We need a variable vacuum capacitor for RF matching networks in plasma etch and deposition tools. The network retunes all day under a small motor, and a failed capacitor stops a whole tool. So this is a premium product: reliability comes before price. Plan on about 3,000 a year.

It has to tune from 8 pF or less up to 400 pF, within 5% at the top, over at least 20 turns, with clockwise lowering the value. The rating is 7.5 kV peak and 60 A rms at 13.56 MHz, and every unit gets a 10.5 kV peak test. The motor can spare 0.2 N·m, and the setting must hold with the motor off. Technicians will also turn it by hand into the end stops, say 1.5 N·m, and knock the shaft end sideways, say 100 N. It gets mounted in any position. The vacuum should last 500,000 full strokes; wearing parts of the drive may be renewed at a service. The outside may reach 125 °C in use, and it can see -40 °C in storage.

It sits between two bus plates, which are also its electrical connections. Each plate has six M3 clearance holes on a 32 mm circle and a 26 mm hole in the middle. The drive comes through the upper one, and our insulating coupling clamps a 12 mm shaft. The whole thing, shaft included, has to fit in 175 mm of length and 75 mm of diameter.

# The design

**What the ratings ask for**

The 10.5 kV test sets the gaps, 400 pF sets the electrode area and 60 A sets the copper. I allow 20 kV/mm between polished copper faces in vacuum. At 13.56 MHz current runs in a skin about 18 µm deep, so surfaces matter more than thickness. The drive must work against air pressure, which always pushes on whatever moves into the vacuum.

**Getting 400 pF inside 75 mm**

With a 0.65 mm gap, two flat discs would need 400 pF × 0.65 mm / ε0 = 0.029 m², a diameter of 193 mm. One pair of cylinders about 48 mm across gives 2 pF per mm and would be 200 mm long. Both are too big.

Nested cups fit. Eleven fixed and eleven moving cups, from Ø48 down to Ø12.3, make 21 gaps. Their mean radii add up to 314 mm, so 2π ε0 × 314 / 0.65 = 27 pF per mm of overlap. An overlap of 13.8 mm gives 371 pF, and I estimate another 28 pF at rims and hubs.

The gap gives 10.5 / 0.65 = 16 kV/mm when centred. Fits and jigs can put the cups 0.10 mm off centre, and then it is 10.5 / 0.55 = 19 kV/mm. A 0.5 mm gap would reach 26.

**Moving an electrode without a sliding seal**

A rubber seal on the shaft is simple, but the vessel holds only 0.09 litre. A leak of 10⁻⁸ mbar·l/s would bring that to 10⁻⁶ mbar in 9 seconds. So the moving set hangs on a metal bellows, and every vacuum wall is ceramic, metal or braze.

The bellows is hydroformed 316L, Ø46 outside and 31 inside, with 15 folds of 0.12 mm. Its free length is 57.7 mm. I keep its stroke within 30% of that; 17.25 mm is just inside. It also carries the RF current, so it is copper plated to about 40 µm, two skin depths. The path is about 225 mm over the folds and 121 mm wide: 1.8 mΩ, or 6.4 W at 60 A when cold and 7 to 9 W when hot.

**A screw that air pressure keeps tight**

Air inside the bellows pushes the cups into mesh with 0.101 MPa × 1,164 mm² = 118 N. The bellows' own 3.4 N/mm makes that 98 N at full mesh and 157 N fully apart. Between the stops the load never reverses, so one thread flank stays in contact and the thrust bearing stays seated in any attitude.

A shaft that rises with the electrode would add its 17 mm of travel to a 159 mm unit, using up the whole length, and the coupling would have to slide. Instead the screw stays put and a bronze nut climbs it, inside the hollow stem. M6 × 0.75 gives 17.25 mm in 23 turns. A 1 mm pitch would need 20 mm for 20 turns, 35% of the bellows' length.

The right-hand thread draws the cups apart when turned clockwise. Its lead angle is 2.5°, below any likely friction angle, so it holds by itself. With friction of 0.15 the torque is 157 N × 0.6 mm, about 0.1 N·m.

**Keeping the cups centred**

The ground stem is Ø14.98 and slides in a honed bronze guide of Ø15.00, 48 mm long, bearing on a 10 mm land at each end. At full mesh the rims hang 43 mm below the guide, so they can shift 0.01 + 0.02 × 43/48 = 0.03 mm. A 3 mm key stops the stem from turning. Inside the key's small play the bellows takes the torque: 1.5 N·m gives 8 MPa at its inner diameter.

The nut's flange lands on the guide at full mesh and meets the screw's collar at the other end. Neither stop involves a cup.

**The vessel and its seals**

The body is an alumina tube, Ø62 by 55 mm, with a 52 mm bore that leaves 2 mm round the Ø48 carrier. Copper brazed to alumina shrinks about 0.5 mm more across a 60 mm joint as it cools from 780 °C. A solid copper end would load the ceramic, so 0.8 mm sleeves with flared feet stand between it and the end plates and yield.

The plates are copper, with six M3 holes on the 32 mm circle. The holes are blind and leave 1 mm of copper behind the drill point. A copper exhaust tube in the lower plate is pinched shut after pumping, and a glued cap covers it. Silicone rings guard the ceramic's edges.

**Making 3,000 a year**

All 22 cups differ in diameter, so each size needs its own press tools for only 3,000 a year. They are deep-drawn from 0.2 mm copper all the same, because the gaps depend on round, even walls, and the corners are rounded to suit. The sleeves are spun over a simple former, since no gap depends on their wall. The envelope is pressed, fired, ground on its ends, glazed and metallised.

Plates, carrier, stem, guide, nut, screw, head and housing are turned, with milling and grinding where needed. Outside threads end in reliefs and hubs have plain diameters. The thrust bearing, flanged bush, key and spring pin are bought.

**Order of assembly**

1. Braze the fixed cups and the exhaust tube to the lower plate, and the moving cups and the stem to the carrier, with a filler that melts higher than the final one. Polish the rims.
2. Stack both sets with sleeves, envelope, bellows and upper plate. A pin through the exhaust tube lines up the hubs. Braze, then draw the pin.
3. Hold the cups apart in a jig, then bake, pump and pinch off.
4. Press in the keyed guide. Fit nut, screw, housing with bush, bearing, head and pin. Nothing oiled or glued sees the furnace.
5. Glue on the cap and stretch on the guard rings.

**Check against the brief**

- **400 pF ±5%:** to be tested. The estimate is 400 pF, and 5% equals 0.7 mm of overlap.
- **8 pF or less:** missed. The rims part by 3.45 mm, and I estimate about 9.3 pF with stray field in free space. More stroke would cost bellows life or length. The stroke must grow by an amount still to be worked out; each added millimetre takes about 3.3 mm of bellows and 1 mm of housing from the 16 mm of free length, and a longer bellows runs hotter.
- **At least 20 turns, clockwise lowers:** met, 23 turns.
- **7.5 kV, 10.5 kV test:** missed. Curvature takes the smallest cups to about 20 kV/mm when off centre, and the field is higher still at the thin rims, which puts them over my limit. Rounded to 0.1 mm, and with 0.75 mm for the gap and half a wall, the rims see about 10.5 × √(2 / (π × 0.1 × 0.75)) = 31 kV/mm. Larger cups in the 8.6 mm of spare diameter keep the 400 pF only up to a gap of about 0.77 mm, which still leaves 28 and adds to the minimum. Before release, sample sets with the cups 0.10 mm off centre must show that polished rims hold 10.5 kV, or the cups need more room than the brief gives.
- **60 A and 125 °C outside:** to be tested. I estimate 20 W in all, with the middle of the bellows some 55 K above the terminals.
- **0.2 N·m:** to be tested; worked at about 0.1.
- **Holds with the motor off:** met, by the 2.5° lead angle. The thread would run back only with friction below tan 2.5° × cos 30° = 0.04, and oiled bronze on steel has about 0.1.
- **1.5 N·m into the stops:** to be tested, since the sum for the neck leaves only about a sixth. If the thread turns all the torque into 2.5 kN, the screw's Ø4.95 neck sees 63 MPa in shear and 130 MPa axially. Together that is 170 MPa, below the steel's yield of a little over 200. At full mesh the screw is pushed up, and its collar bears on the bush's flange, about 1.7 mm outside the Ø8 shank. That would bend a 1.6 mm collar with 6 × 2,500 × 1.7 / (π × 8 × 1.6²) = 400 MPa. Friction there takes up part of the torque, but such a collar might still yield. So it is 2.5 mm thick, which gives 6 × 2,500 × 1.7 / (π × 8 × 2.5²) = 160 MPa.
- **100 N on the shaft end:** to be tested, since the sum leaves only about a sixth. At the very top of the head the push is 25 mm beyond the bush and puts 90 N on the nut, 28 mm below the bush. Over 22.6 mm that bends the same neck with about 170 MPa.
- **Any position:** met; the 0.03 mm shift is in the 0.10 mm allowance.
- **500,000 strokes:** to be tested. I estimate 600,000 for the bellows. Nut and guide can be renewed without opening the vacuum.
- **-40 °C storage:** to be tested.
- **175 × 75 mm:** met, 159 mm long and about 66.4 mm over the fitted rings.
- **Bus plates and coupling:** met. The Ø24 housing and Ø14 cap pass the 26 mm holes, and the head is Ø12.
- **Premium cost:** not costed.

A unit that leaks can't be repaired, and the drive is live with the upper terminal. Technicians touch that shaft, so the network's cover needs an interlock that cuts the RF. The model below still lacks the longer stroke and can't be released without it, nor before its rims are shown to hold 10.5 kV; the interlock must be in place before the first unit is powered.

design.py (build123d, millimetres) builds the pieces and their assembly, and ends with product, the parts list, where each made piece names the folder of its shop programs. Its other words: bodies: what moves as one, the first standing still; joins: how the copies of a body hold; joints: a tree, each at 0 in the pose drawn; flexible: thin and springy; stops: copies that meet at the end of a range; couples: gears, screws, belts and cables; springs: their two ends; order: each copy with the way it comes from, and how far; show: about six seconds of the product at work; stands: false if it is held, hung or bolted down; mounted: what a wall, door or bench holds; set: formed after fitting; part_of: the larger machine; yearly: how many are made in a year; spec: the ratings, loads, sizes and flows of such a product; fills: oil, gas, sand, potting or vacuum in a vessel, not drawn.

FILE: design.py

from math import radians, tan

from build123d import *


BRAZE_GAP = 0.05  # on the diameter of a turned spigot, twice that round tube and bellows
SLIP, PRESS = 0.03, 0.03  # play of a slip fit and interference of a press fit
BREAK = 0.3  # broken edge

# Envelope, sleeves and guard rings
ENVELOPE_D, ENVELOPE_L = 62, 55
ENVELOPE_BORE, ENVELOPE_CHAMFER = 52, 0.5
SLEEVE_D, LOWER_SLEEVE_L, UPPER_SLEEVE_L, FLARE_R = 52, 12.5, 24.5, 1.6
SLEEVE_WALL, FOOT_D = 0.8, 60  # thin enough to yield as the seal cools
SLEEVE_MOUTH = 50.8  # bored to take the plate
GUARD_D, GUARD_H, GUARD_HOLE, GUARD_R = 65, 5.5, 55.5, 0.6
GUARD_LIP, GUARD_STRETCH = 1.2, 1.5

# End plates; depths run inward from the mounting face
RING_D, RING_BORE, FLANK_ANGLE = 36.5, 27, 25
BEAD_D, BEAD_BORE, BEAD_DEPTH, BEAD_H, BEAD_R = 52.6, 50, 2.5, 2, 0.8
TROUGH_DEPTH, TROUGH_R = 5, 2.5
MOUNT_D, MOUNT_PITCH, MOUNT_COUNT, MOUNT_PCD, MOUNT_ANGLE = 3, 0.5, 6, 32, 26  # ISO M3
MOUNT_THREAD_L, MOUNT_DRILL_L, MOUNT_POINT = 5, 6, 140  # blind, clear of the vacuum
PLATE_T = 7.5
SLEEVE_SEAT = BEAD_DEPTH + BEAD_H
PLATE_SPIGOT_D, PLATE_SPIGOT_L = SLEEVE_MOUTH - BRAZE_GAP, PLATE_T - SLEEVE_SEAT
HOUSING_RECESS, GUIDE_SEAT, BOSS_D, BOSS_DEPTH = 2.5, 11.5, 29, 18  # the boss holds guide and housing

# Exhaust tube and its cap
CAP_D, CAP_L, CAP_R = 14, 9, 1.5
CAP_WALL, CAP_LAP, CAP_GLUE = 0.5, 2.5, 0.3
CAP_SPIGOT_D = CAP_D - 2 * CAP_WALL - CAP_GLUE
TUBE_D, TUBE_WALL, TUBE_SOCKET = 6, 0.5, 7.5
WELL_D, WELL_DEPTH = 8.5, 5.5  # sinks the braze a tube's diameter away from the pinch
TUBE_ROUND_L, PINCH_TAPER_L, PINCH_L, PINCH_W = 8, 3.5, 1.5, 8.9
TUBE_TAIL = 40  # reaches the pump, and is cut off once the pinch has sealed the unit
TUBE_BORE = TUBE_D - 2 * TUBE_WALL

# Electrodes: cups nested floor on floor, fixed and moving in turn from the outside
CUP_COUNT, CUP_D, CUP_WALL, CUP_R = 11, 48, 0.2, 0.9  # in each set
# Off centre at worst: cups on both hubs 0.03, centring pin 0.02, jig bush and guide 0.02, the stem's play 0.03
GAP = 0.65  # 16 kV/mm at the 10.5 kV test, and 19 with the cups 0.1 off centre
OVERLAP, END_GAP = 13.8, 1.2  # at full mesh: 27 pF a mm and 28 pF at rims and hubs give 400 pF
FILLER = 0.02  # braze foil under each floor
HUB_D, FIXED_HUB_L = 8, 12
HUB_GAP = 0.9  # with the drive nut off, hub rests on hub before any rim meets a floor
CENTRING_D, CENTRING_L = 4.5, 6.5  # reamed in both hubs for the pin that lines them up in the furnace
FLOOR_PITCH = CUP_WALL + FILLER
STACK_H = CUP_COUNT * FLOOR_PITCH
RIM_H = STACK_H + END_GAP + OVERLAP

# Carrier, stem, guide and bellows
CARRIER_D, CARRIER_T, CARRIER_SOCKET = 48, 1.5, 5
STEM_D, STEM_PLAY, STEM_BORE = 15, 0.02, 8  # ground, and oiled in the honed guide
STEM_THREAD_L, STEM_TAP_HOLE_L = 16, 19
GUIDE_D, GUIDE_L, GUIDE_HEAD_H, GUIDE_FLANGE_D, GUIDE_FLANGE_T = 18.5, 48, 12.5, 22.5, 2.5
PILOT_D, PILOT_L, PILOT_TAPER_L = 19, 4, 0.7  # centres the guide in the plate, and the housing on the guide
LAND_L, OIL_ROOM_D = 10, 15.4  # the guide bears at its ends, clear of its press fit
KEY_W, KEY_L, KEY_CHAMFER, KEY_X, KEY_Z = 3, 8, 0.2, 6.2, 7.5  # DIN 6885 A 3 x 3 x 8
KEYWAY_X, KEYWAY_L, WINDOW_W = 6, 30, 2.99  # the key slides in the stem and is tight in the guide
VENT_D, STEM_VENT_Z = 1.5, 6.5  # the bellows breathes through stem, keyway and housing
BELLOWS_D, BELLOWS_BORE, BELLOWS_PLY, BELLOWS_FOLDS, BELLOWS_FREE = 46, 31, 0.12, 15, 57.7
BELLOWS_CUFF = 0.8  # each end is a plain band at the outside diameter, and only that is brazed

# Drive
SCREW_D, SCREW_PITCH, SCREW_L, TURNS = 6, 0.75, 28, 23  # ISO M6 x 0.75
STROKE = TURNS * SCREW_PITCH
COLLAR_D, END_FLOAT = 13, 0.15
SHANK_D, SHANK_L, CENTRE_D = 6, 11, 2
NUT_D, NUT_PITCH, NUT_L = 10, 1, 14  # ISO M10 x 1
NUT_FLANGE_D, NUT_FLANGE_T, NUT_FLATS = 18.5, 2.5, 16
HOUSING_D, HOUSING_L, HOUSING_R, HOUSING_MOUTH = 24, 45.4, 0.8, 19.2  # the length leaves 2.5 for the screw's collar
HOUSING_PITCH, HOUSING_THREAD_L, PLATE_THREAD_DEPTH = 1, 5.5, 9.5  # ISO M24 x 1
HOUSING_DECK = 5
BUSH_D, BUSH_L, BUSH_FLANGE_D, BUSH_WALL = 10, 5.5, 15, 1  # PTFE-lined flanged bush, ISO 3547
BUSH_LEAD, BUSH_JOINT = 0.6, 0.18
HEAD_D, HEAD_L, HEAD_CHAMFER = 12, 15, 0.6
HEAD_BORE_L = 12
PIN_D, PIN_SINK_D, PIN_SUNK, PIN_Z, PIN_ANGLE = 3, 3.4, 0.5, 7.5, -45
PIN_L, PIN_WALL, PIN_SLOT = 10, 0.6, 0.36  # spring pin ISO 8752 3 x 10
BEARING_BORE, BEARING_D, BEARING_H = 8, 19, 7  # thrust ball bearing F8-19M
WASHER_T, WASHER_CLEAR, CAGE_T, BALL_D, BALL_COUNT = 2.2, 0.2, 1.2, 3.2, 8

# Heights above the cap's end, at full mesh
LOWER_FACE_Z = CAP_L - CAP_LAP
ENVELOPE_Z = LOWER_FACE_Z + SLEEVE_SEAT + LOWER_SLEEVE_L
ENVELOPE_TOP = ENVELOPE_Z + ENVELOPE_L
UPPER_FACE_Z = ENVELOPE_TOP + UPPER_SLEEVE_L + SLEEVE_SEAT
FIXED_Z = LOWER_FACE_Z + PLATE_T
CARRIER_Z = FIXED_Z + 2 * RIM_H - OVERLAP
MOVING_HUB_L = CARRIER_Z - FIXED_Z - FIXED_HUB_L - HUB_GAP
STEM_Z = CARRIER_Z + CARRIER_T
BELLOWS_L = UPPER_FACE_Z - PLATE_T - STEM_Z
GUIDE_Z = UPPER_FACE_Z - GUIDE_SEAT
HOUSING_Z = GUIDE_Z + GUIDE_FLANGE_T
NUT_Z = GUIDE_Z + GUIDE_HEAD_H
STEM_L = NUT_Z - STEM_Z
COLLAR_Z = NUT_Z + NUT_FLANGE_T + STROKE
HEAD_Z = HOUSING_Z + HOUSING_L
BEARING_Z = HEAD_Z - BEARING_H
HEAD_RISE = HEAD_Z - COLLAR_Z
BUSH_Z = BEARING_Z - HOUSING_DECK
COLLAR_T = BUSH_Z - BUSH_WALL - END_FLOAT - COLLAR_Z
STEM_VENTS = STEM_VENT_Z, STEM_L - KEYWAY_L + KEY_W / 2
HOUSING_VENT = HOUSING_THREAD_L + HOUSING_PITCH


def rod(d, z0, z1, mode=Mode.ADD):
    """A cylinder on the axis of the piece that is being built."""
    with Locations((0, 0, (z0 + z1) / 2)):
        Cylinder(d / 2, z1 - z0, mode=mode)


def bore(d, z0, z1):
    rod(d, z0, z1, Mode.SUBTRACT)


def rims(piece, *places):
    """The circular edges at each (diameter, height)."""
    circles = piece.edges().filter_by(GeomType.CIRCLE)
    return [e for e in circles for d, z in places if abs(2 * e.radius - d) + (e.arc_center - Vector(0, 0, z)).length < 1e-4]


def drill_point(d, z, angle=118):
    """The cone that a drill leaves above a hole."""
    with Locations((0, 0, z)):
        Cone(d / 2, 0, point_length(d, angle), align=(Align.CENTER, Align.CENTER, Align.MIN), mode=Mode.SUBTRACT)


def point_length(d, angle=118):
    return d / 2 / tan(radians(angle / 2))


def cross_hole(d, z, outside, side=1, sink_d=0):
    """From that outside diameter to the axis, along X."""
    with Locations(Plane((side * outside / 2, 0, z), z_dir=(side, 0, 0))):
        if sink_d:
            CounterSinkHole(d / 2, sink_d / 2, outside / 2, 90)
        else:
            Hole(d / 2, outside / 2)


def cuff_seat(z):
    """The rim in which a cuff of the bellows is brazed; the first fold stays clear of rim and floor."""
    rod(CARRIER_D, z, z + BELLOWS_CUFF)
    bore(BELLOWS_D + 2 * BRAZE_GAP, z, z + BELLOWS_CUFF)


def relief(d, pitch):
    """Diameter and width of the groove in which an outside thread ends."""
    return d - 1.4 * pitch, 2 * pitch


def lead_in(pitch):
    """The chamfer with which an outside thread starts."""
    return 0.7 * pitch


def cup_rise(n):
    """How far a cup's floor lies off its plate."""
    return n * FLOOR_PITCH - CUP_WALL


def fixed_cup_size(n):
    """Diameter and height; cup 1 is the outermost, and all rims stand level."""
    return CUP_D - 4 * (n - 1) * (CUP_WALL + GAP), RIM_H - cup_rise(n)


def moving_cup_size(n):
    d, height = fixed_cup_size(n)
    return d - 2 * (CUP_WALL + GAP), height


def drawn_cup(d, height, wall, inner_r, hole=0):
    with BuildPart() as cup:
        rod(d, 0, height)
        bore(d - 2 * wall, wall, height)
        fillet(rims(cup, (d - 2 * wall, wall)), inner_r)
        fillet(rims(cup, (d, 0)), inner_r + wall)
        if hole:
            bore(hole, 0, wall)
    return cup.part


def make_fixed_cup(n):
    return drawn_cup(*fixed_cup_size(n), CUP_WALL, CUP_R, HUB_D)


def make_moving_cup(n):
    return drawn_cup(*moving_cup_size(n), CUP_WALL, CUP_R, HUB_D)


def make_cap():
    return drawn_cup(CAP_D, CAP_L, CAP_WALL, CAP_R - CAP_WALL)


def make_envelope():
    with BuildPart() as envelope:
        rod(ENVELOPE_D, 0, ENVELOPE_L)
        bore(ENVELOPE_BORE, 0, ENVELOPE_L)
        chamfer(envelope.edges().filter_by(GeomType.CIRCLE), ENVELOPE_CHAMFER)
    return envelope.part


def flared_sleeve(length):
    inside = SLEEVE_D - 2 * SLEEVE_WALL
    with BuildPart() as sleeve:
        rod(FOOT_D, 0, SLEEVE_WALL)
        rod(SLEEVE_D, 0, length)
        bore(inside, 0, length)
        bore(SLEEVE_MOUTH, length - PLATE_SPIGOT_L - BREAK, length)
        fillet(rims(sleeve, (SLEEVE_D, SLEEVE_WALL)), FLARE_R)
        fillet(rims(sleeve, (inside, 0)), FLARE_R + SLEEVE_WALL)
    return sleeve.part


def make_lower_sleeve():
    return flared_sleeve(LOWER_SLEEVE_L)


def make_upper_sleeve():
    return flared_sleeve(UPPER_SLEEVE_L)


def make_guard_ring():  # drawn as moulded; stretched on, it is 1.4 larger across
    with BuildPart() as ring:
        rod(GUARD_D, 0, GUARD_H)
        fillet(ring.edges().filter_by(GeomType.CIRCLE), GUARD_R)
        bore(ENVELOPE_D - GUARD_STRETCH, GUARD_LIP, GUARD_H)
        bore(GUARD_HOLE, 0, GUARD_LIP)
    return ring.part


def end_plate():
    """What both terminals share: bead, spigot, trough and tapped mounting ring."""
    flank_foot = RING_D / 2 + TROUGH_DEPTH * tan(radians(FLANK_ANGLE))
    with BuildPart() as plate:
        rod(BEAD_D, BEAD_DEPTH, SLEEVE_SEAT)
        fillet(rims(plate, (BEAD_D, BEAD_DEPTH)), BEAD_R)
        rod(BEAD_BORE, 0, BEAD_DEPTH)
        rod(PLATE_SPIGOT_D, SLEEVE_SEAT, PLATE_T)
        with BuildSketch(Plane.XZ) as trough:
            Polygon((RING_D / 2, 0), (BEAD_BORE / 2, 0), (BEAD_BORE / 2, TROUGH_DEPTH), (flank_foot, TROUGH_DEPTH), align=None)
            fillet(trough.vertices().group_by(Axis.Y)[-1], TROUGH_R)
        revolve(mode=Mode.SUBTRACT)
        chamfer(rims(plate, (PLATE_SPIGOT_D, PLATE_T)), BREAK)
        with PolarLocations(MOUNT_PCD / 2, MOUNT_COUNT):
            bore(MOUNT_D, 0, MOUNT_THREAD_L)
            bore(MOUNT_D - MOUNT_PITCH, 0, MOUNT_DRILL_L)
            drill_point(MOUNT_D - MOUNT_PITCH, MOUNT_DRILL_L, MOUNT_POINT)
    return plate.part


def make_lower_plate():
    with BuildPart() as plate:
        add(end_plate())
        with BuildSketch(Plane.XZ) as trough:
            with Locations((CAP_D / 2, 0)):
                Rectangle((RING_BORE - CAP_D) / 2, TROUGH_DEPTH, align=Align.MIN)
            fillet(trough.vertices().group_by(Axis.Y)[-1], TROUGH_R)
        revolve(mode=Mode.SUBTRACT)
        bore(CAP_D, 0, CAP_LAP)
        rod(CAP_SPIGOT_D, 0, CAP_LAP)
        rod(HUB_D - SLIP, PLATE_T, PLATE_T + FIXED_HUB_L)
        chamfer(rims(plate, (HUB_D - SLIP, PLATE_T + FIXED_HUB_L)), BREAK)
        bore(CENTRING_D, 0, PLATE_T + FIXED_HUB_L)
        bore(TUBE_D + 2 * BRAZE_GAP, 0, TUBE_SOCKET)
        bore(WELL_D, 0, WELL_DEPTH)
    return plate.part


def make_upper_plate():
    with BuildPart() as plate:
        add(end_plate())
        cuff_seat(PLATE_T)
        rod(BOSS_D, PLATE_T, BOSS_DEPTH)
        bore(RING_BORE, 0, HOUSING_RECESS)
        bore(HOUSING_D, 0, PLATE_THREAD_DEPTH)
        bore(HOUSING_D - HOUSING_PITCH, 0, GUIDE_SEAT)
        bore(PILOT_D, 0, BOSS_DEPTH)
        chamfer(rims(plate, (PILOT_D, GUIDE_SEAT), (BOSS_D, BOSS_DEPTH)), BREAK)
    return plate.part


def make_exhaust_tube():
    """What stays on the unit once it is pumped and pinched off."""
    pinch = Plane.XY.offset(TUBE_ROUND_L + PINCH_TAPER_L)
    with BuildPart() as tube:
        rod(TUBE_D, 0, TUBE_ROUND_L)
        with BuildSketch(Plane.XY.offset(TUBE_ROUND_L)):
            Circle(TUBE_D / 2)
        with BuildSketch(pinch):
            Ellipse(PINCH_W / 2, 1.2 * TUBE_WALL)
        loft()
        extrude(tube.faces().sort_by(Axis.Z)[-1], PINCH_L)
        bore(TUBE_BORE, 0, TUBE_ROUND_L)
        with BuildSketch(Plane.XY.offset(TUBE_ROUND_L)):
            Circle(TUBE_BORE / 2)
        with BuildSketch(pinch):
            Ellipse(PINCH_W / 2 - 2 * TUBE_WALL, 0.2 * TUBE_WALL)
        loft(mode=Mode.SUBTRACT)
    return tube.part


def make_carrier():
    top, socket = CARRIER_T + CARRIER_SOCKET, STEM_D - STEM_PLAY + BRAZE_GAP
    with BuildPart() as carrier:
        rod(CARRIER_D, 0, CARRIER_T)
        cuff_seat(CARRIER_T)
        rod(GUIDE_D, 0, top)
        bore(socket, CARRIER_T, top)
        rod(HUB_D - SLIP, -MOVING_HUB_L, 0)
        bore(CENTRING_D, -MOVING_HUB_L, CENTRING_L - MOVING_HUB_L)
        drill_point(CENTRING_D, CENTRING_L - MOVING_HUB_L)
        chamfer(rims(carrier, (CARRIER_D, 0), (GUIDE_D, top), (socket, top), (HUB_D - SLIP, -MOVING_HUB_L)), BREAK)
    return carrier.part


def make_stem():
    d = STEM_D - STEM_PLAY
    with BuildPart() as stem:
        rod(d, 0, STEM_L)
        chamfer(rims(stem, (d, 0), (d, STEM_L)), BREAK)
        bore(STEM_BORE, 0, STEM_L)
        bore(NUT_D - NUT_PITCH, STEM_L - STEM_TAP_HOLE_L, STEM_L)
        bore(NUT_D, STEM_L - STEM_THREAD_L, STEM_L)
        with BuildSketch(Plane.YZ.offset(KEYWAY_X)):
            with Locations((0, STEM_L)):
                SlotOverall(2 * KEYWAY_L, KEY_W + SLIP, rotation=90)
        extrude(amount=KEY_W, mode=Mode.SUBTRACT)
        for z in STEM_VENTS:
            cross_hole(VENT_D, z, d)
    return stem.part


def make_bellows():
    with BuildPart() as bellows:  # the room that its folds and cuffs take
        rod(BELLOWS_D, 0, BELLOWS_L)
        bore(BELLOWS_BORE, 0, BELLOWS_L)
    return bellows.part


def make_guide():
    foot = GUIDE_HEAD_H - GUIDE_L
    seat_end, pilot_end = GUIDE_SEAT - BOSS_DEPTH, GUIDE_FLANGE_T + PILOT_L
    with BuildPart() as guide:
        rod(GUIDE_D, foot, GUIDE_HEAD_H)
        rod(PILOT_D + PRESS, seat_end, 0)
        rod(GUIDE_FLANGE_D, 0, GUIDE_FLANGE_T)
        rod(PILOT_D - SLIP, GUIDE_FLANGE_T, pilot_end)
        for d, place in ((PILOT_D + PRESS, inverted(seat_end)), (PILOT_D - SLIP, upright(pilot_end))):
            with Locations(place):
                Cone(d / 2, GUIDE_D / 2, PILOT_TAPER_L, align=(Align.CENTER, Align.CENTER, Align.MIN))
        bore(STEM_D, foot, GUIDE_HEAD_H)
        bore(OIL_ROOM_D, foot + LAND_L, GUIDE_HEAD_H - LAND_L)
        chamfer(rims(guide, *[(d, z) for d in (GUIDE_D, STEM_D) for z in (foot, GUIDE_HEAD_H)]), BREAK)
        with BuildSketch(Plane.YZ):
            with Locations((0, KEY_Z)):
                SlotOverall(KEY_L, WINDOW_W, rotation=90)
        extrude(amount=GUIDE_D, mode=Mode.SUBTRACT)
    return guide.part


def make_key():
    with BuildPart() as key:
        with BuildSketch():
            SlotOverall(KEY_L, KEY_W)
        extrude(amount=KEY_W)
        chamfer(key.faces().filter_by(Plane.XY).edges(), KEY_CHAMFER)
    return key.part


def make_drive_nut():
    neck_d, neck_w = relief(NUT_D, NUT_PITCH)
    with BuildPart() as nut:
        with BuildSketch():
            Circle(NUT_FLANGE_D / 2)
            Rectangle(NUT_FLANGE_D, NUT_FLATS, mode=Mode.INTERSECT)
        extrude(amount=NUT_FLANGE_T)
        rod(neck_d, -neck_w, 0)
        rod(NUT_D, -NUT_L, -neck_w)
        chamfer(rims(nut, (NUT_D, -NUT_L)), lead_in(NUT_PITCH))
        bore(SCREW_D, -NUT_L, NUT_FLANGE_T)
    return nut.part


def make_lead_screw():
    neck_d, neck_w = relief(SCREW_D, SCREW_PITCH)
    top = HEAD_RISE + SHANK_L
    with BuildPart() as screw:
        rod(SCREW_D, -SCREW_L, -neck_w)
        rod(neck_d, -neck_w, 0)
        rod(COLLAR_D, 0, COLLAR_T)
        rod(BEARING_BORE - SLIP, COLLAR_T, HEAD_RISE)  # the head sits on this shoulder, which sets the end float
        rod(SHANK_D - SLIP, COLLAR_T, top)
        chamfer(rims(screw, (SCREW_D, -SCREW_L)), lead_in(SCREW_PITCH))
        chamfer(rims(screw, (SHANK_D - SLIP, top), (BEARING_BORE - SLIP, HEAD_RISE)), BREAK)
        with Locations((0, 0, CENTRE_D / 4 - SCREW_L)):
            Cone(CENTRE_D / 2, 0, CENTRE_D / 2, mode=Mode.SUBTRACT)
        for side in (1, -1):
            cross_hole(PIN_D, HEAD_RISE + PIN_Z, SHANK_D, side)
    return screw.part


def make_housing():
    neck_d, neck_w = relief(HOUSING_D, HOUSING_PITCH)
    seat = HOUSING_L - BEARING_H
    with BuildPart() as housing:
        rod(HOUSING_D, 0, HOUSING_THREAD_L)
        rod(neck_d, HOUSING_THREAD_L, HOUSING_THREAD_L + neck_w)
        rod(HOUSING_D, HOUSING_THREAD_L + neck_w, HOUSING_L)
        fillet(rims(housing, (HOUSING_D, HOUSING_L)), HOUSING_R)
        bore(PILOT_D, 0, seat - HOUSING_DECK)
        bore(BUSH_D, 0, seat)
        bore(HOUSING_MOUTH, seat, HOUSING_L)
        chamfer(rims(housing, (HOUSING_D, 0)), lead_in(HOUSING_PITCH))
        chamfer(rims(housing, (BUSH_D, seat - HOUSING_DECK)), BUSH_WALL)
        chamfer(rims(housing, (PILOT_D, 0), (HOUSING_MOUTH, HOUSING_L)), BREAK)
        cross_hole(VENT_D, HOUSING_VENT, neck_d)
    return housing.part


def make_bush():
    end = BUSH_WALL - BUSH_L
    with BuildPart() as bush:
        rod(BUSH_D, end, 0)
        chamfer(rims(bush, (BUSH_D, end)), BUSH_LEAD, BUSH_LEAD * tan(radians(20)), reference=bush.faces().filter_by(GeomType.CYLINDER)[0])
        rod(BUSH_FLANGE_D, 0, BUSH_WALL)
        bore(BEARING_BORE, end, BUSH_WALL)
        fillet(rims(bush, (BEARING_BORE, BUSH_WALL)), 0.9 * BUSH_WALL)
        with Locations((0, -BUSH_FLANGE_D / 2)):
            Box(BUSH_JOINT, BUSH_FLANGE_D, 2 * BUSH_L, mode=Mode.SUBTRACT)
    return bush.part


def make_shaft_head():
    with BuildPart() as head:
        rod(HEAD_D, 0, HEAD_L)
        chamfer(head.edges().filter_by(GeomType.CIRCLE), HEAD_CHAMFER)
        bore(SHANK_D, 0, HEAD_BORE_L)
        drill_point(SHANK_D, HEAD_BORE_L)
        for side in (1, -1):
            cross_hole(PIN_D, PIN_Z, HEAD_D, side, PIN_SINK_D)
    return head.part


def make_spring_pin():
    with BuildPart() as pin:
        rod(PIN_D, -PIN_L / 2, PIN_L / 2)
        chamfer(pin.edges().filter_by(GeomType.CIRCLE), BREAK)
        bore(PIN_D - 2 * PIN_WALL, -PIN_L / 2, PIN_L / 2)
        with Locations((0, -PIN_D / 2)):
            Box(PIN_SLOT, PIN_D, PIN_L, mode=Mode.SUBTRACT)
    return pin.part


def bearing_washer(inside, outside, z):
    with BuildPart() as washer:
        rod(outside, z, z + WASHER_T)
        bore(inside, z, z + WASHER_T)
        chamfer(washer.edges().filter_by(GeomType.CIRCLE), BREAK)
        with Locations((0, 0, BEARING_H / 2)):
            Torus((BEARING_BORE + BEARING_D) / 4, BALL_D / 2, mode=Mode.SUBTRACT)
    return washer.part


def make_housing_washer():
    return bearing_washer(BEARING_BORE + WASHER_CLEAR, BEARING_D, 0)


def make_shaft_washer():
    return bearing_washer(BEARING_BORE, BEARING_D - WASHER_CLEAR, BEARING_H - WASHER_T)


def make_ball_cage():
    with BuildPart() as cage:
        rod(BEARING_D - 1, (BEARING_H - CAGE_T) / 2, (BEARING_H + CAGE_T) / 2)
        bore(BEARING_BORE + 1, 0, BEARING_H)
        with Locations((0, 0, BEARING_H / 2)), PolarLocations((BEARING_BORE + BEARING_D) / 4, BALL_COUNT):
            Sphere(BALL_D / 2)
    return cage.part


def upright(z, angle=0):
    return Location((0, 0, z), (0, 0, angle))


def inverted(z, angle=0):
    return upright(z, angle) * Rot(180, 0, 0)


if __name__ == "__main__":
    guard_ring = make_guard_ring()
    pin_place = upright(HEAD_Z + PIN_Z, PIN_ANGLE) * Location(((HEAD_D - PIN_L) / 2 - PIN_SUNK, 0, 0), (0, 90, 0))
    assembly = Compound(children=[
        upright(LOWER_FACE_Z, MOUNT_ANGLE) * make_lower_plate(),  # Lower plate-1
        inverted(LOWER_FACE_Z + TUBE_SOCKET) * make_exhaust_tube(),  # Exhaust tube-1
        upright(0) * make_cap(),  # Cap-1
        inverted(ENVELOPE_Z) * make_lower_sleeve(),  # Lower sleeve-1
        upright(ENVELOPE_Z) * make_envelope(),  # Envelope-1
        upright(ENVELOPE_TOP) * make_upper_sleeve(),  # Upper sleeve-1
        inverted(UPPER_FACE_Z, MOUNT_ANGLE) * make_upper_plate(),  # Upper plate-1
        upright(ENVELOPE_Z - SLEEVE_WALL - GUARD_LIP) * guard_ring,  # Guard ring-1
        inverted(ENVELOPE_TOP + SLEEVE_WALL + GUARD_LIP) * guard_ring,  # Guard ring-2
        upright(FIXED_Z + cup_rise(1)) * make_fixed_cup(1),  # Fixed cup 1-1
        upright(FIXED_Z + cup_rise(2)) * make_fixed_cup(2),  # Fixed cup 2-1
        upright(FIXED_Z + cup_rise(3)) * make_fixed_cup(3),  # Fixed cup 3-1
        upright(FIXED_Z + cup_rise(4)) * make_fixed_cup(4),  # Fixed cup 4-1
        upright(FIXED_Z + cup_rise(5)) * make_fixed_cup(5),  # Fixed cup 5-1
        upright(FIXED_Z + cup_rise(6)) * make_fixed_cup(6),  # Fixed cup 6-1
        upright(FIXED_Z + cup_rise(7)) * make_fixed_cup(7),  # Fixed cup 7-1
        upright(FIXED_Z + cup_rise(8)) * make_fixed_cup(8),  # Fixed cup 8-1
        upright(FIXED_Z + cup_rise(9)) * make_fixed_cup(9),  # Fixed cup 9-1
        upright(FIXED_Z + cup_rise(10)) * make_fixed_cup(10),  # Fixed cup 10-1
        upright(FIXED_Z + cup_rise(11)) * make_fixed_cup(11),  # Fixed cup 11-1
        inverted(CARRIER_Z - cup_rise(1)) * make_moving_cup(1),  # Moving cup 1-1
        inverted(CARRIER_Z - cup_rise(2)) * make_moving_cup(2),  # Moving cup 2-1
        inverted(CARRIER_Z - cup_rise(3)) * make_moving_cup(3),  # Moving cup 3-1
        inverted(CARRIER_Z - cup_rise(4)) * make_moving_cup(4),  # Moving cup 4-1
        inverted(CARRIER_Z - cup_rise(5)) * make_moving_cup(5),  # Moving cup 5-1
        inverted(CARRIER_Z - cup_rise(6)) * make_moving_cup(6),  # Moving cup 6-1
        inverted(CARRIER_Z - cup_rise(7)) * make_moving_cup(7),  # Moving cup 7-1
        inverted(CARRIER_Z - cup_rise(8)) * make_moving_cup(8),  # Moving cup 8-1
        inverted(CARRIER_Z - cup_rise(9)) * make_moving_cup(9),  # Moving cup 9-1
        inverted(CARRIER_Z - cup_rise(10)) * make_moving_cup(10),  # Moving cup 10-1
        inverted(CARRIER_Z - cup_rise(11)) * make_moving_cup(11),  # Moving cup 11-1
        upright(CARRIER_Z) * make_carrier(),  # Carrier-1
        upright(STEM_Z) * make_stem(),  # Stem-1
        upright(STEM_Z) * make_bellows(),  # Bellows-1
        upright(GUIDE_Z) * make_guide(),  # Guide-1
        Location((KEY_X, 0, GUIDE_Z + KEY_Z), (0, 90, 0)) * make_key(),  # Key-1
        upright(NUT_Z) * make_drive_nut(),  # Drive nut-1
        upright(COLLAR_Z, PIN_ANGLE) * make_lead_screw(),  # Lead screw-1
        upright(HOUSING_Z, 90) * make_housing(),  # Housing-1
        inverted(BUSH_Z) * make_bush(),  # Bush-1
        upright(BEARING_Z) * make_housing_washer(),  # Bearing housing washer-1
        upright(BEARING_Z) * make_ball_cage(),  # Bearing balls-1
        upright(BEARING_Z) * make_shaft_washer(),  # Bearing shaft washer-1
        upright(HEAD_Z, PIN_ANGLE) * make_shaft_head(),  # Shaft head-1
        pin_place * make_spring_pin(),  # Spring pin-1
    ])

COPPER = "copper OFHC"
BEARING = {"bought": "thrust ball bearing F8-19M, 8 x 19 x 7", "material": "bearing steel 100Cr6", "finish": "ground steel"}
FIXED_CUPS = [f"Fixed cup {n}-1" for n in range(1, CUP_COUNT + 1)]
MOVING_CUPS = [f"Moving cup {n}-1" for n in range(1, CUP_COUNT + 1)]
UP, DOWN = [0, 0, 1], [0, 0, -1]


def thread(male, d, pitch, z0, z1):
    return {"male": male, "d": d, "pitch": pitch, "from": [0, 0, z0], "to": [0, 0, z1]}


def brazed(*copies):
    """Each to the next, with silver-copper filler."""
    return [[a, b, "braze"] for a, b in zip(copies, copies[1:])]


def put(copy, way, travel):
    return {"put": [copy], "from": way, "travel": travel}


product = {
    "name": "Variable vacuum capacitor",
    "yearly": 3000,
    "pieces": {
        "Lower plate": {"folder": "lower_plate", "material": COPPER, "finish": "silver"},
        "Upper plate": {"folder": "upper_plate", "material": COPPER, "finish": "silver",
                        "threads": [thread(False, HOUSING_D, HOUSING_PITCH, HOUSING_RECESS, PLATE_THREAD_DEPTH)]},
        "Lower sleeve": {"folder": "lower_sleeve", "material": COPPER, "finish": "silver"},
        "Upper sleeve": {"folder": "upper_sleeve", "material": COPPER, "finish": "silver"},
        "Envelope": {"folder": "envelope", "material": "ceramic Al2O3", "finish": "white ceramic"},
        "Guard ring": {"folder": "guard_ring", "material": "silicone", "finish": "#73757f rubber"},
        "Exhaust tube": {"folder": "exhaust_tube", "material": COPPER, "finish": "copper", "set": True},
        "Cap": {"folder": "cap", "material": "brass C260", "finish": "silver"},
        **{f"{kind} cup {n}": {"folder": f"{kind.lower()}_cup_{n}", "material": COPPER, "finish": "copper"}
           for kind in ("Fixed", "Moving") for n in range(1, CUP_COUNT + 1)},
        "Carrier": {"folder": "carrier", "material": COPPER, "finish": "copper"},
        "Stem": {"folder": "stem", "material": "stainless steel 304", "finish": "stainless steel",
                 "threads": [thread(False, NUT_D, NUT_PITCH, STEM_L, STEM_L - STEM_THREAD_L)]},
        "Bellows": {"folder": "bellows", "material": "stainless steel 316L", "finish": "copper"},
        "Guide": {"folder": "guide", "material": "phosphor bronze", "finish": "bronze"},
        "Key": {"bought": "parallel key DIN6885 A 3 x 3 x 8, steel C45", "material": "steel C45", "finish": "bright steel", "grams": 0.5},
        "Drive nut": {"folder": "drive_nut", "material": "bronze CuAl10", "finish": "bronze",
                      "threads": [thread(True, NUT_D, NUT_PITCH, -NUT_L, -2 * NUT_PITCH),
                                  thread(False, SCREW_D, SCREW_PITCH, NUT_FLANGE_T, -NUT_L)]},
        "Lead screw": {"folder": "lead_screw", "material": "stainless steel 303", "finish": "stainless steel",
                       "threads": [thread(True, SCREW_D, SCREW_PITCH, -SCREW_L, -2 * SCREW_PITCH)]},
        "Housing": {"folder": "housing", "material": "aluminium 6061-T6", "finish": "#a81c26 paint",
                    "threads": [thread(True, HOUSING_D, HOUSING_PITCH, 0, HOUSING_THREAD_L)]},
        "Bush": {"bought": "flanged composite bush 8 x 10 x 5.5, flange 15", "finish": "tin-plated steel", "grams": 1.9,
                 "material": "mild steel strip with sintered bronze and PTFE lining"},
        "Shaft head": {"folder": "shaft_head", "material": "stainless steel 303", "finish": "stainless steel"},
        "Spring pin": {"bought": "slotted spring pin ISO 8752 3 x 10, heavy duty, 6.32 kN", "material": "spring steel",
                       "finish": "blackened steel", "grams": 0.3, "flexible": True},
        "Bearing housing washer": {**BEARING, "grams": 3.6},
        "Bearing balls": {**BEARING, "grams": 1.8},
        "Bearing shaft washer": {**BEARING, "grams": 3.6},
    },
    "bodies": {
        "vessel": ["Lower plate-1"],
        "shaft": ["Lead screw-1", "Shaft head-1", "Spring pin-1", "Bearing shaft washer-1"],
        "electrode": ["Carrier-1", "Stem-1", "Drive nut-1", *MOVING_CUPS],
    },
    "joins": [
        *brazed("Exhaust tube-1", "Lower plate-1", "Lower sleeve-1", "Envelope-1", "Upper sleeve-1", "Upper plate-1"),
        *brazed("Lower plate-1", *FIXED_CUPS),
        *brazed("Stem-1", "Carrier-1", *MOVING_CUPS),
        *brazed("Upper plate-1", "Bellows-1"),
        ["Guide-1", "Upper plate-1", "press"],  # and its flange is clamped under the housing
        ["Key-1", "Guide-1", "press"],
        ["Bush-1", "Housing-1", "press"],
        ["Spring pin-1", "Shaft head-1", "press"],
        ["Spring pin-1", "Lead screw-1", "press"],
        ["Drive nut-1", "Stem-1", "glue"],  # tightened to 3 N m against the key, with thread locker for 200 C
        ["Housing-1", "Upper plate-1", "glue"],  # tightened to 10 N m, with removable thread locker
        ["Cap-1", "Lower plate-1", "glue"],  # epoxy for 150 C
        ["Bearing housing washer-1", "Housing-1", "rests"],  # loose in its seat; the air's load holds it there in any attitude
        ["Guard ring-1", "Envelope-1", "press"],  # stretched on by 2.5%
        ["Guard ring-2", "Envelope-1", "press"],  # stretched on by 2.5%
    ],
    "joints": [  # clockwise draws the electrodes apart; the key keeps the moving one from turning
        {"name": "tune", "type": "hinge", "on": "vessel", "moves": "shaft", "at": [0, 0, BEARING_Z], "axis": DOWN, "range": [0, 360 * TURNS]},
        {"name": "lift", "type": "slide", "on": "vessel", "moves": "electrode", "at": [0, 0, HOUSING_Z], "axis": UP, "range": [0, STROKE]},
    ],
    "couples": [{"follows": "lift", "drive": "tune", "ratio": SCREW_PITCH / 360, "between": ["Drive nut-1", "Lead screw-1"]}],
    "stops": [
        {"joint": "lift", "at": 0, "between": ["Drive nut-1", "Guide-1"]},
        {"joint": "lift", "at": STROKE, "between": ["Drive nut-1", "Lead screw-1"]},
    ],
    # Air inside the bellows (118 N) and its own 3.4 N/mm push toward full mesh with 98 to 157 N; only the spring is listed
    "springs": [{"copy": "Bellows-1", "from": ["electrode", [0, 0, STEM_Z]], "to": ["vessel", [0, 0, STEM_Z + BELLOWS_L]]}],
    "fills": [{"in": "Envelope-1", "of": "vacuum", "litres": 0.09}],
    "order": [
        # Each set is brazed first, floors down, with a filler that melts higher; its rims are then polished, and gauged from its hub
        {"group": "fixed set", "steps": [
            {"put": ["Lower plate-1"]},
            put("Exhaust tube-1", DOWN, 15),  # open, and with its tail
            *[put(cup, UP, 25) for cup in FIXED_CUPS],
        ]},
        {"group": "moving set", "steps": [
            {"put": ["Carrier-1"]},
            *[put(cup, DOWN, 25) for cup in MOVING_CUPS],
            put("Stem-1", UP, 15),
        ]},
        # In the furnace an oxidised stainless pin, put in through the exhaust tube, lines hub up with hub. A jig bush in the guide's
        # seat centres the upper plate on the stem, while the sleeves float on their filler, and holds the bellows at its free length.
        # The pin comes out; the jig draws the cups fully apart, so that the gas passes freely, for pumping, bake and pinch-off.
        {"group": "sealed unit", "steps": [
            {"put": ["@fixed set"]},
            put("Lower sleeve-1", UP, 30),
            put("Envelope-1", UP, 25),
            put("Upper sleeve-1", UP, 20),
            put("@moving set", UP, 95),
            put("Bellows-1", UP, 80),
            put("Upper plate-1", UP, 25),
        ]},
        {"group": "keyed guide", "steps": [{"put": ["Guide-1"]}, put("Key-1", [1, 0, 0], 10)]},
        {"group": "bushed housing", "steps": [{"put": ["Housing-1"]}, put("Bush-1", DOWN, 45)]},
        # The jig comes off and hub rests on hub: no guide, oil or thread locker sees the furnace or the bake
        {"put": ["@sealed unit"]},
        put("@keyed guide", UP, 55),  # pressed by a tool that is screwed to the mounting ring, so that the soft sleeves bear nothing
        put("Drive nut-1", UP, 15),  # nut, lead screw and housing are screwed home
        put("Lead screw-1", UP, 20),
        put("@bushed housing", UP, 60),
        {"put": ["Bearing housing washer-1", "Bearing balls-1", "Bearing shaft washer-1"], "from": UP, "travel": 25},
        put("Shaft head-1", UP, 20),
        put("Spring pin-1", list(Vector(1, 0, 0).rotate(Axis.Z, PIN_ANGLE)), 15),
        put("Cap-1", DOWN, 15),
        put("Guard ring-1", DOWN, 35),
        put("Guard ring-2", UP, 90),
    ],
    "show": [{"move": {"tune": 360 * TURNS}, "seconds": 3.5, "steady": True}, {"move": {"tune": 0}, "seconds": 3.5, "steady": True}],
    "stands": False,
    "mounted": ["Lower plate-1", "Upper plate-1"],
    "part_of": "RF matching network",
    "spec": {
        "size": [GUARD_D, GUARD_D, HEAD_Z + HEAD_L],
        "mates": [[plate, face] for plate in ("Lower plate-1", "Upper plate-1") for face in (f"M{MOUNT_D}", f"PCD {MOUNT_PCD}")]
        + [["Shaft head-1", f"shaft {HEAD_D}"]],
        "vacuum": ["Envelope-1", "Lower sleeve-1", "Upper sleeve-1", "Lower plate-1", "Upper plate-1", "Exhaust tube-1",
                   "Bellows-1", "Carrier-1", *FIXED_CUPS, *MOVING_CUPS],
        "mbar": 1e-6,
        "grams": 760,
        "watts": 20,  # lost as heat at 60 A and 13.56 MHz at most, 7 to 9 of them in the bellows
        "range_c": [-40, 125],
        "volts": 7500,  # RF peak across the terminals, not a supply
        "work": [{"drive": "tune", "by": "motor", "out": "lift", "travel": STROKE, "newtons": 200, "rated": 200}],
        "loads": [  # the rated torque, a hand against the stops, and a knock on the head
            {"joint": "tune", "newton_metres": 0.2}, {"joint": "tune", "newton_metres": 1.5},
            {"on": "Shaft head-1", "newtons": 100, "way": [1, 0, 0], "at": [-HEAD_D / 2, 0, HEAD_Z + HEAD_L / 2]}],
    },
}
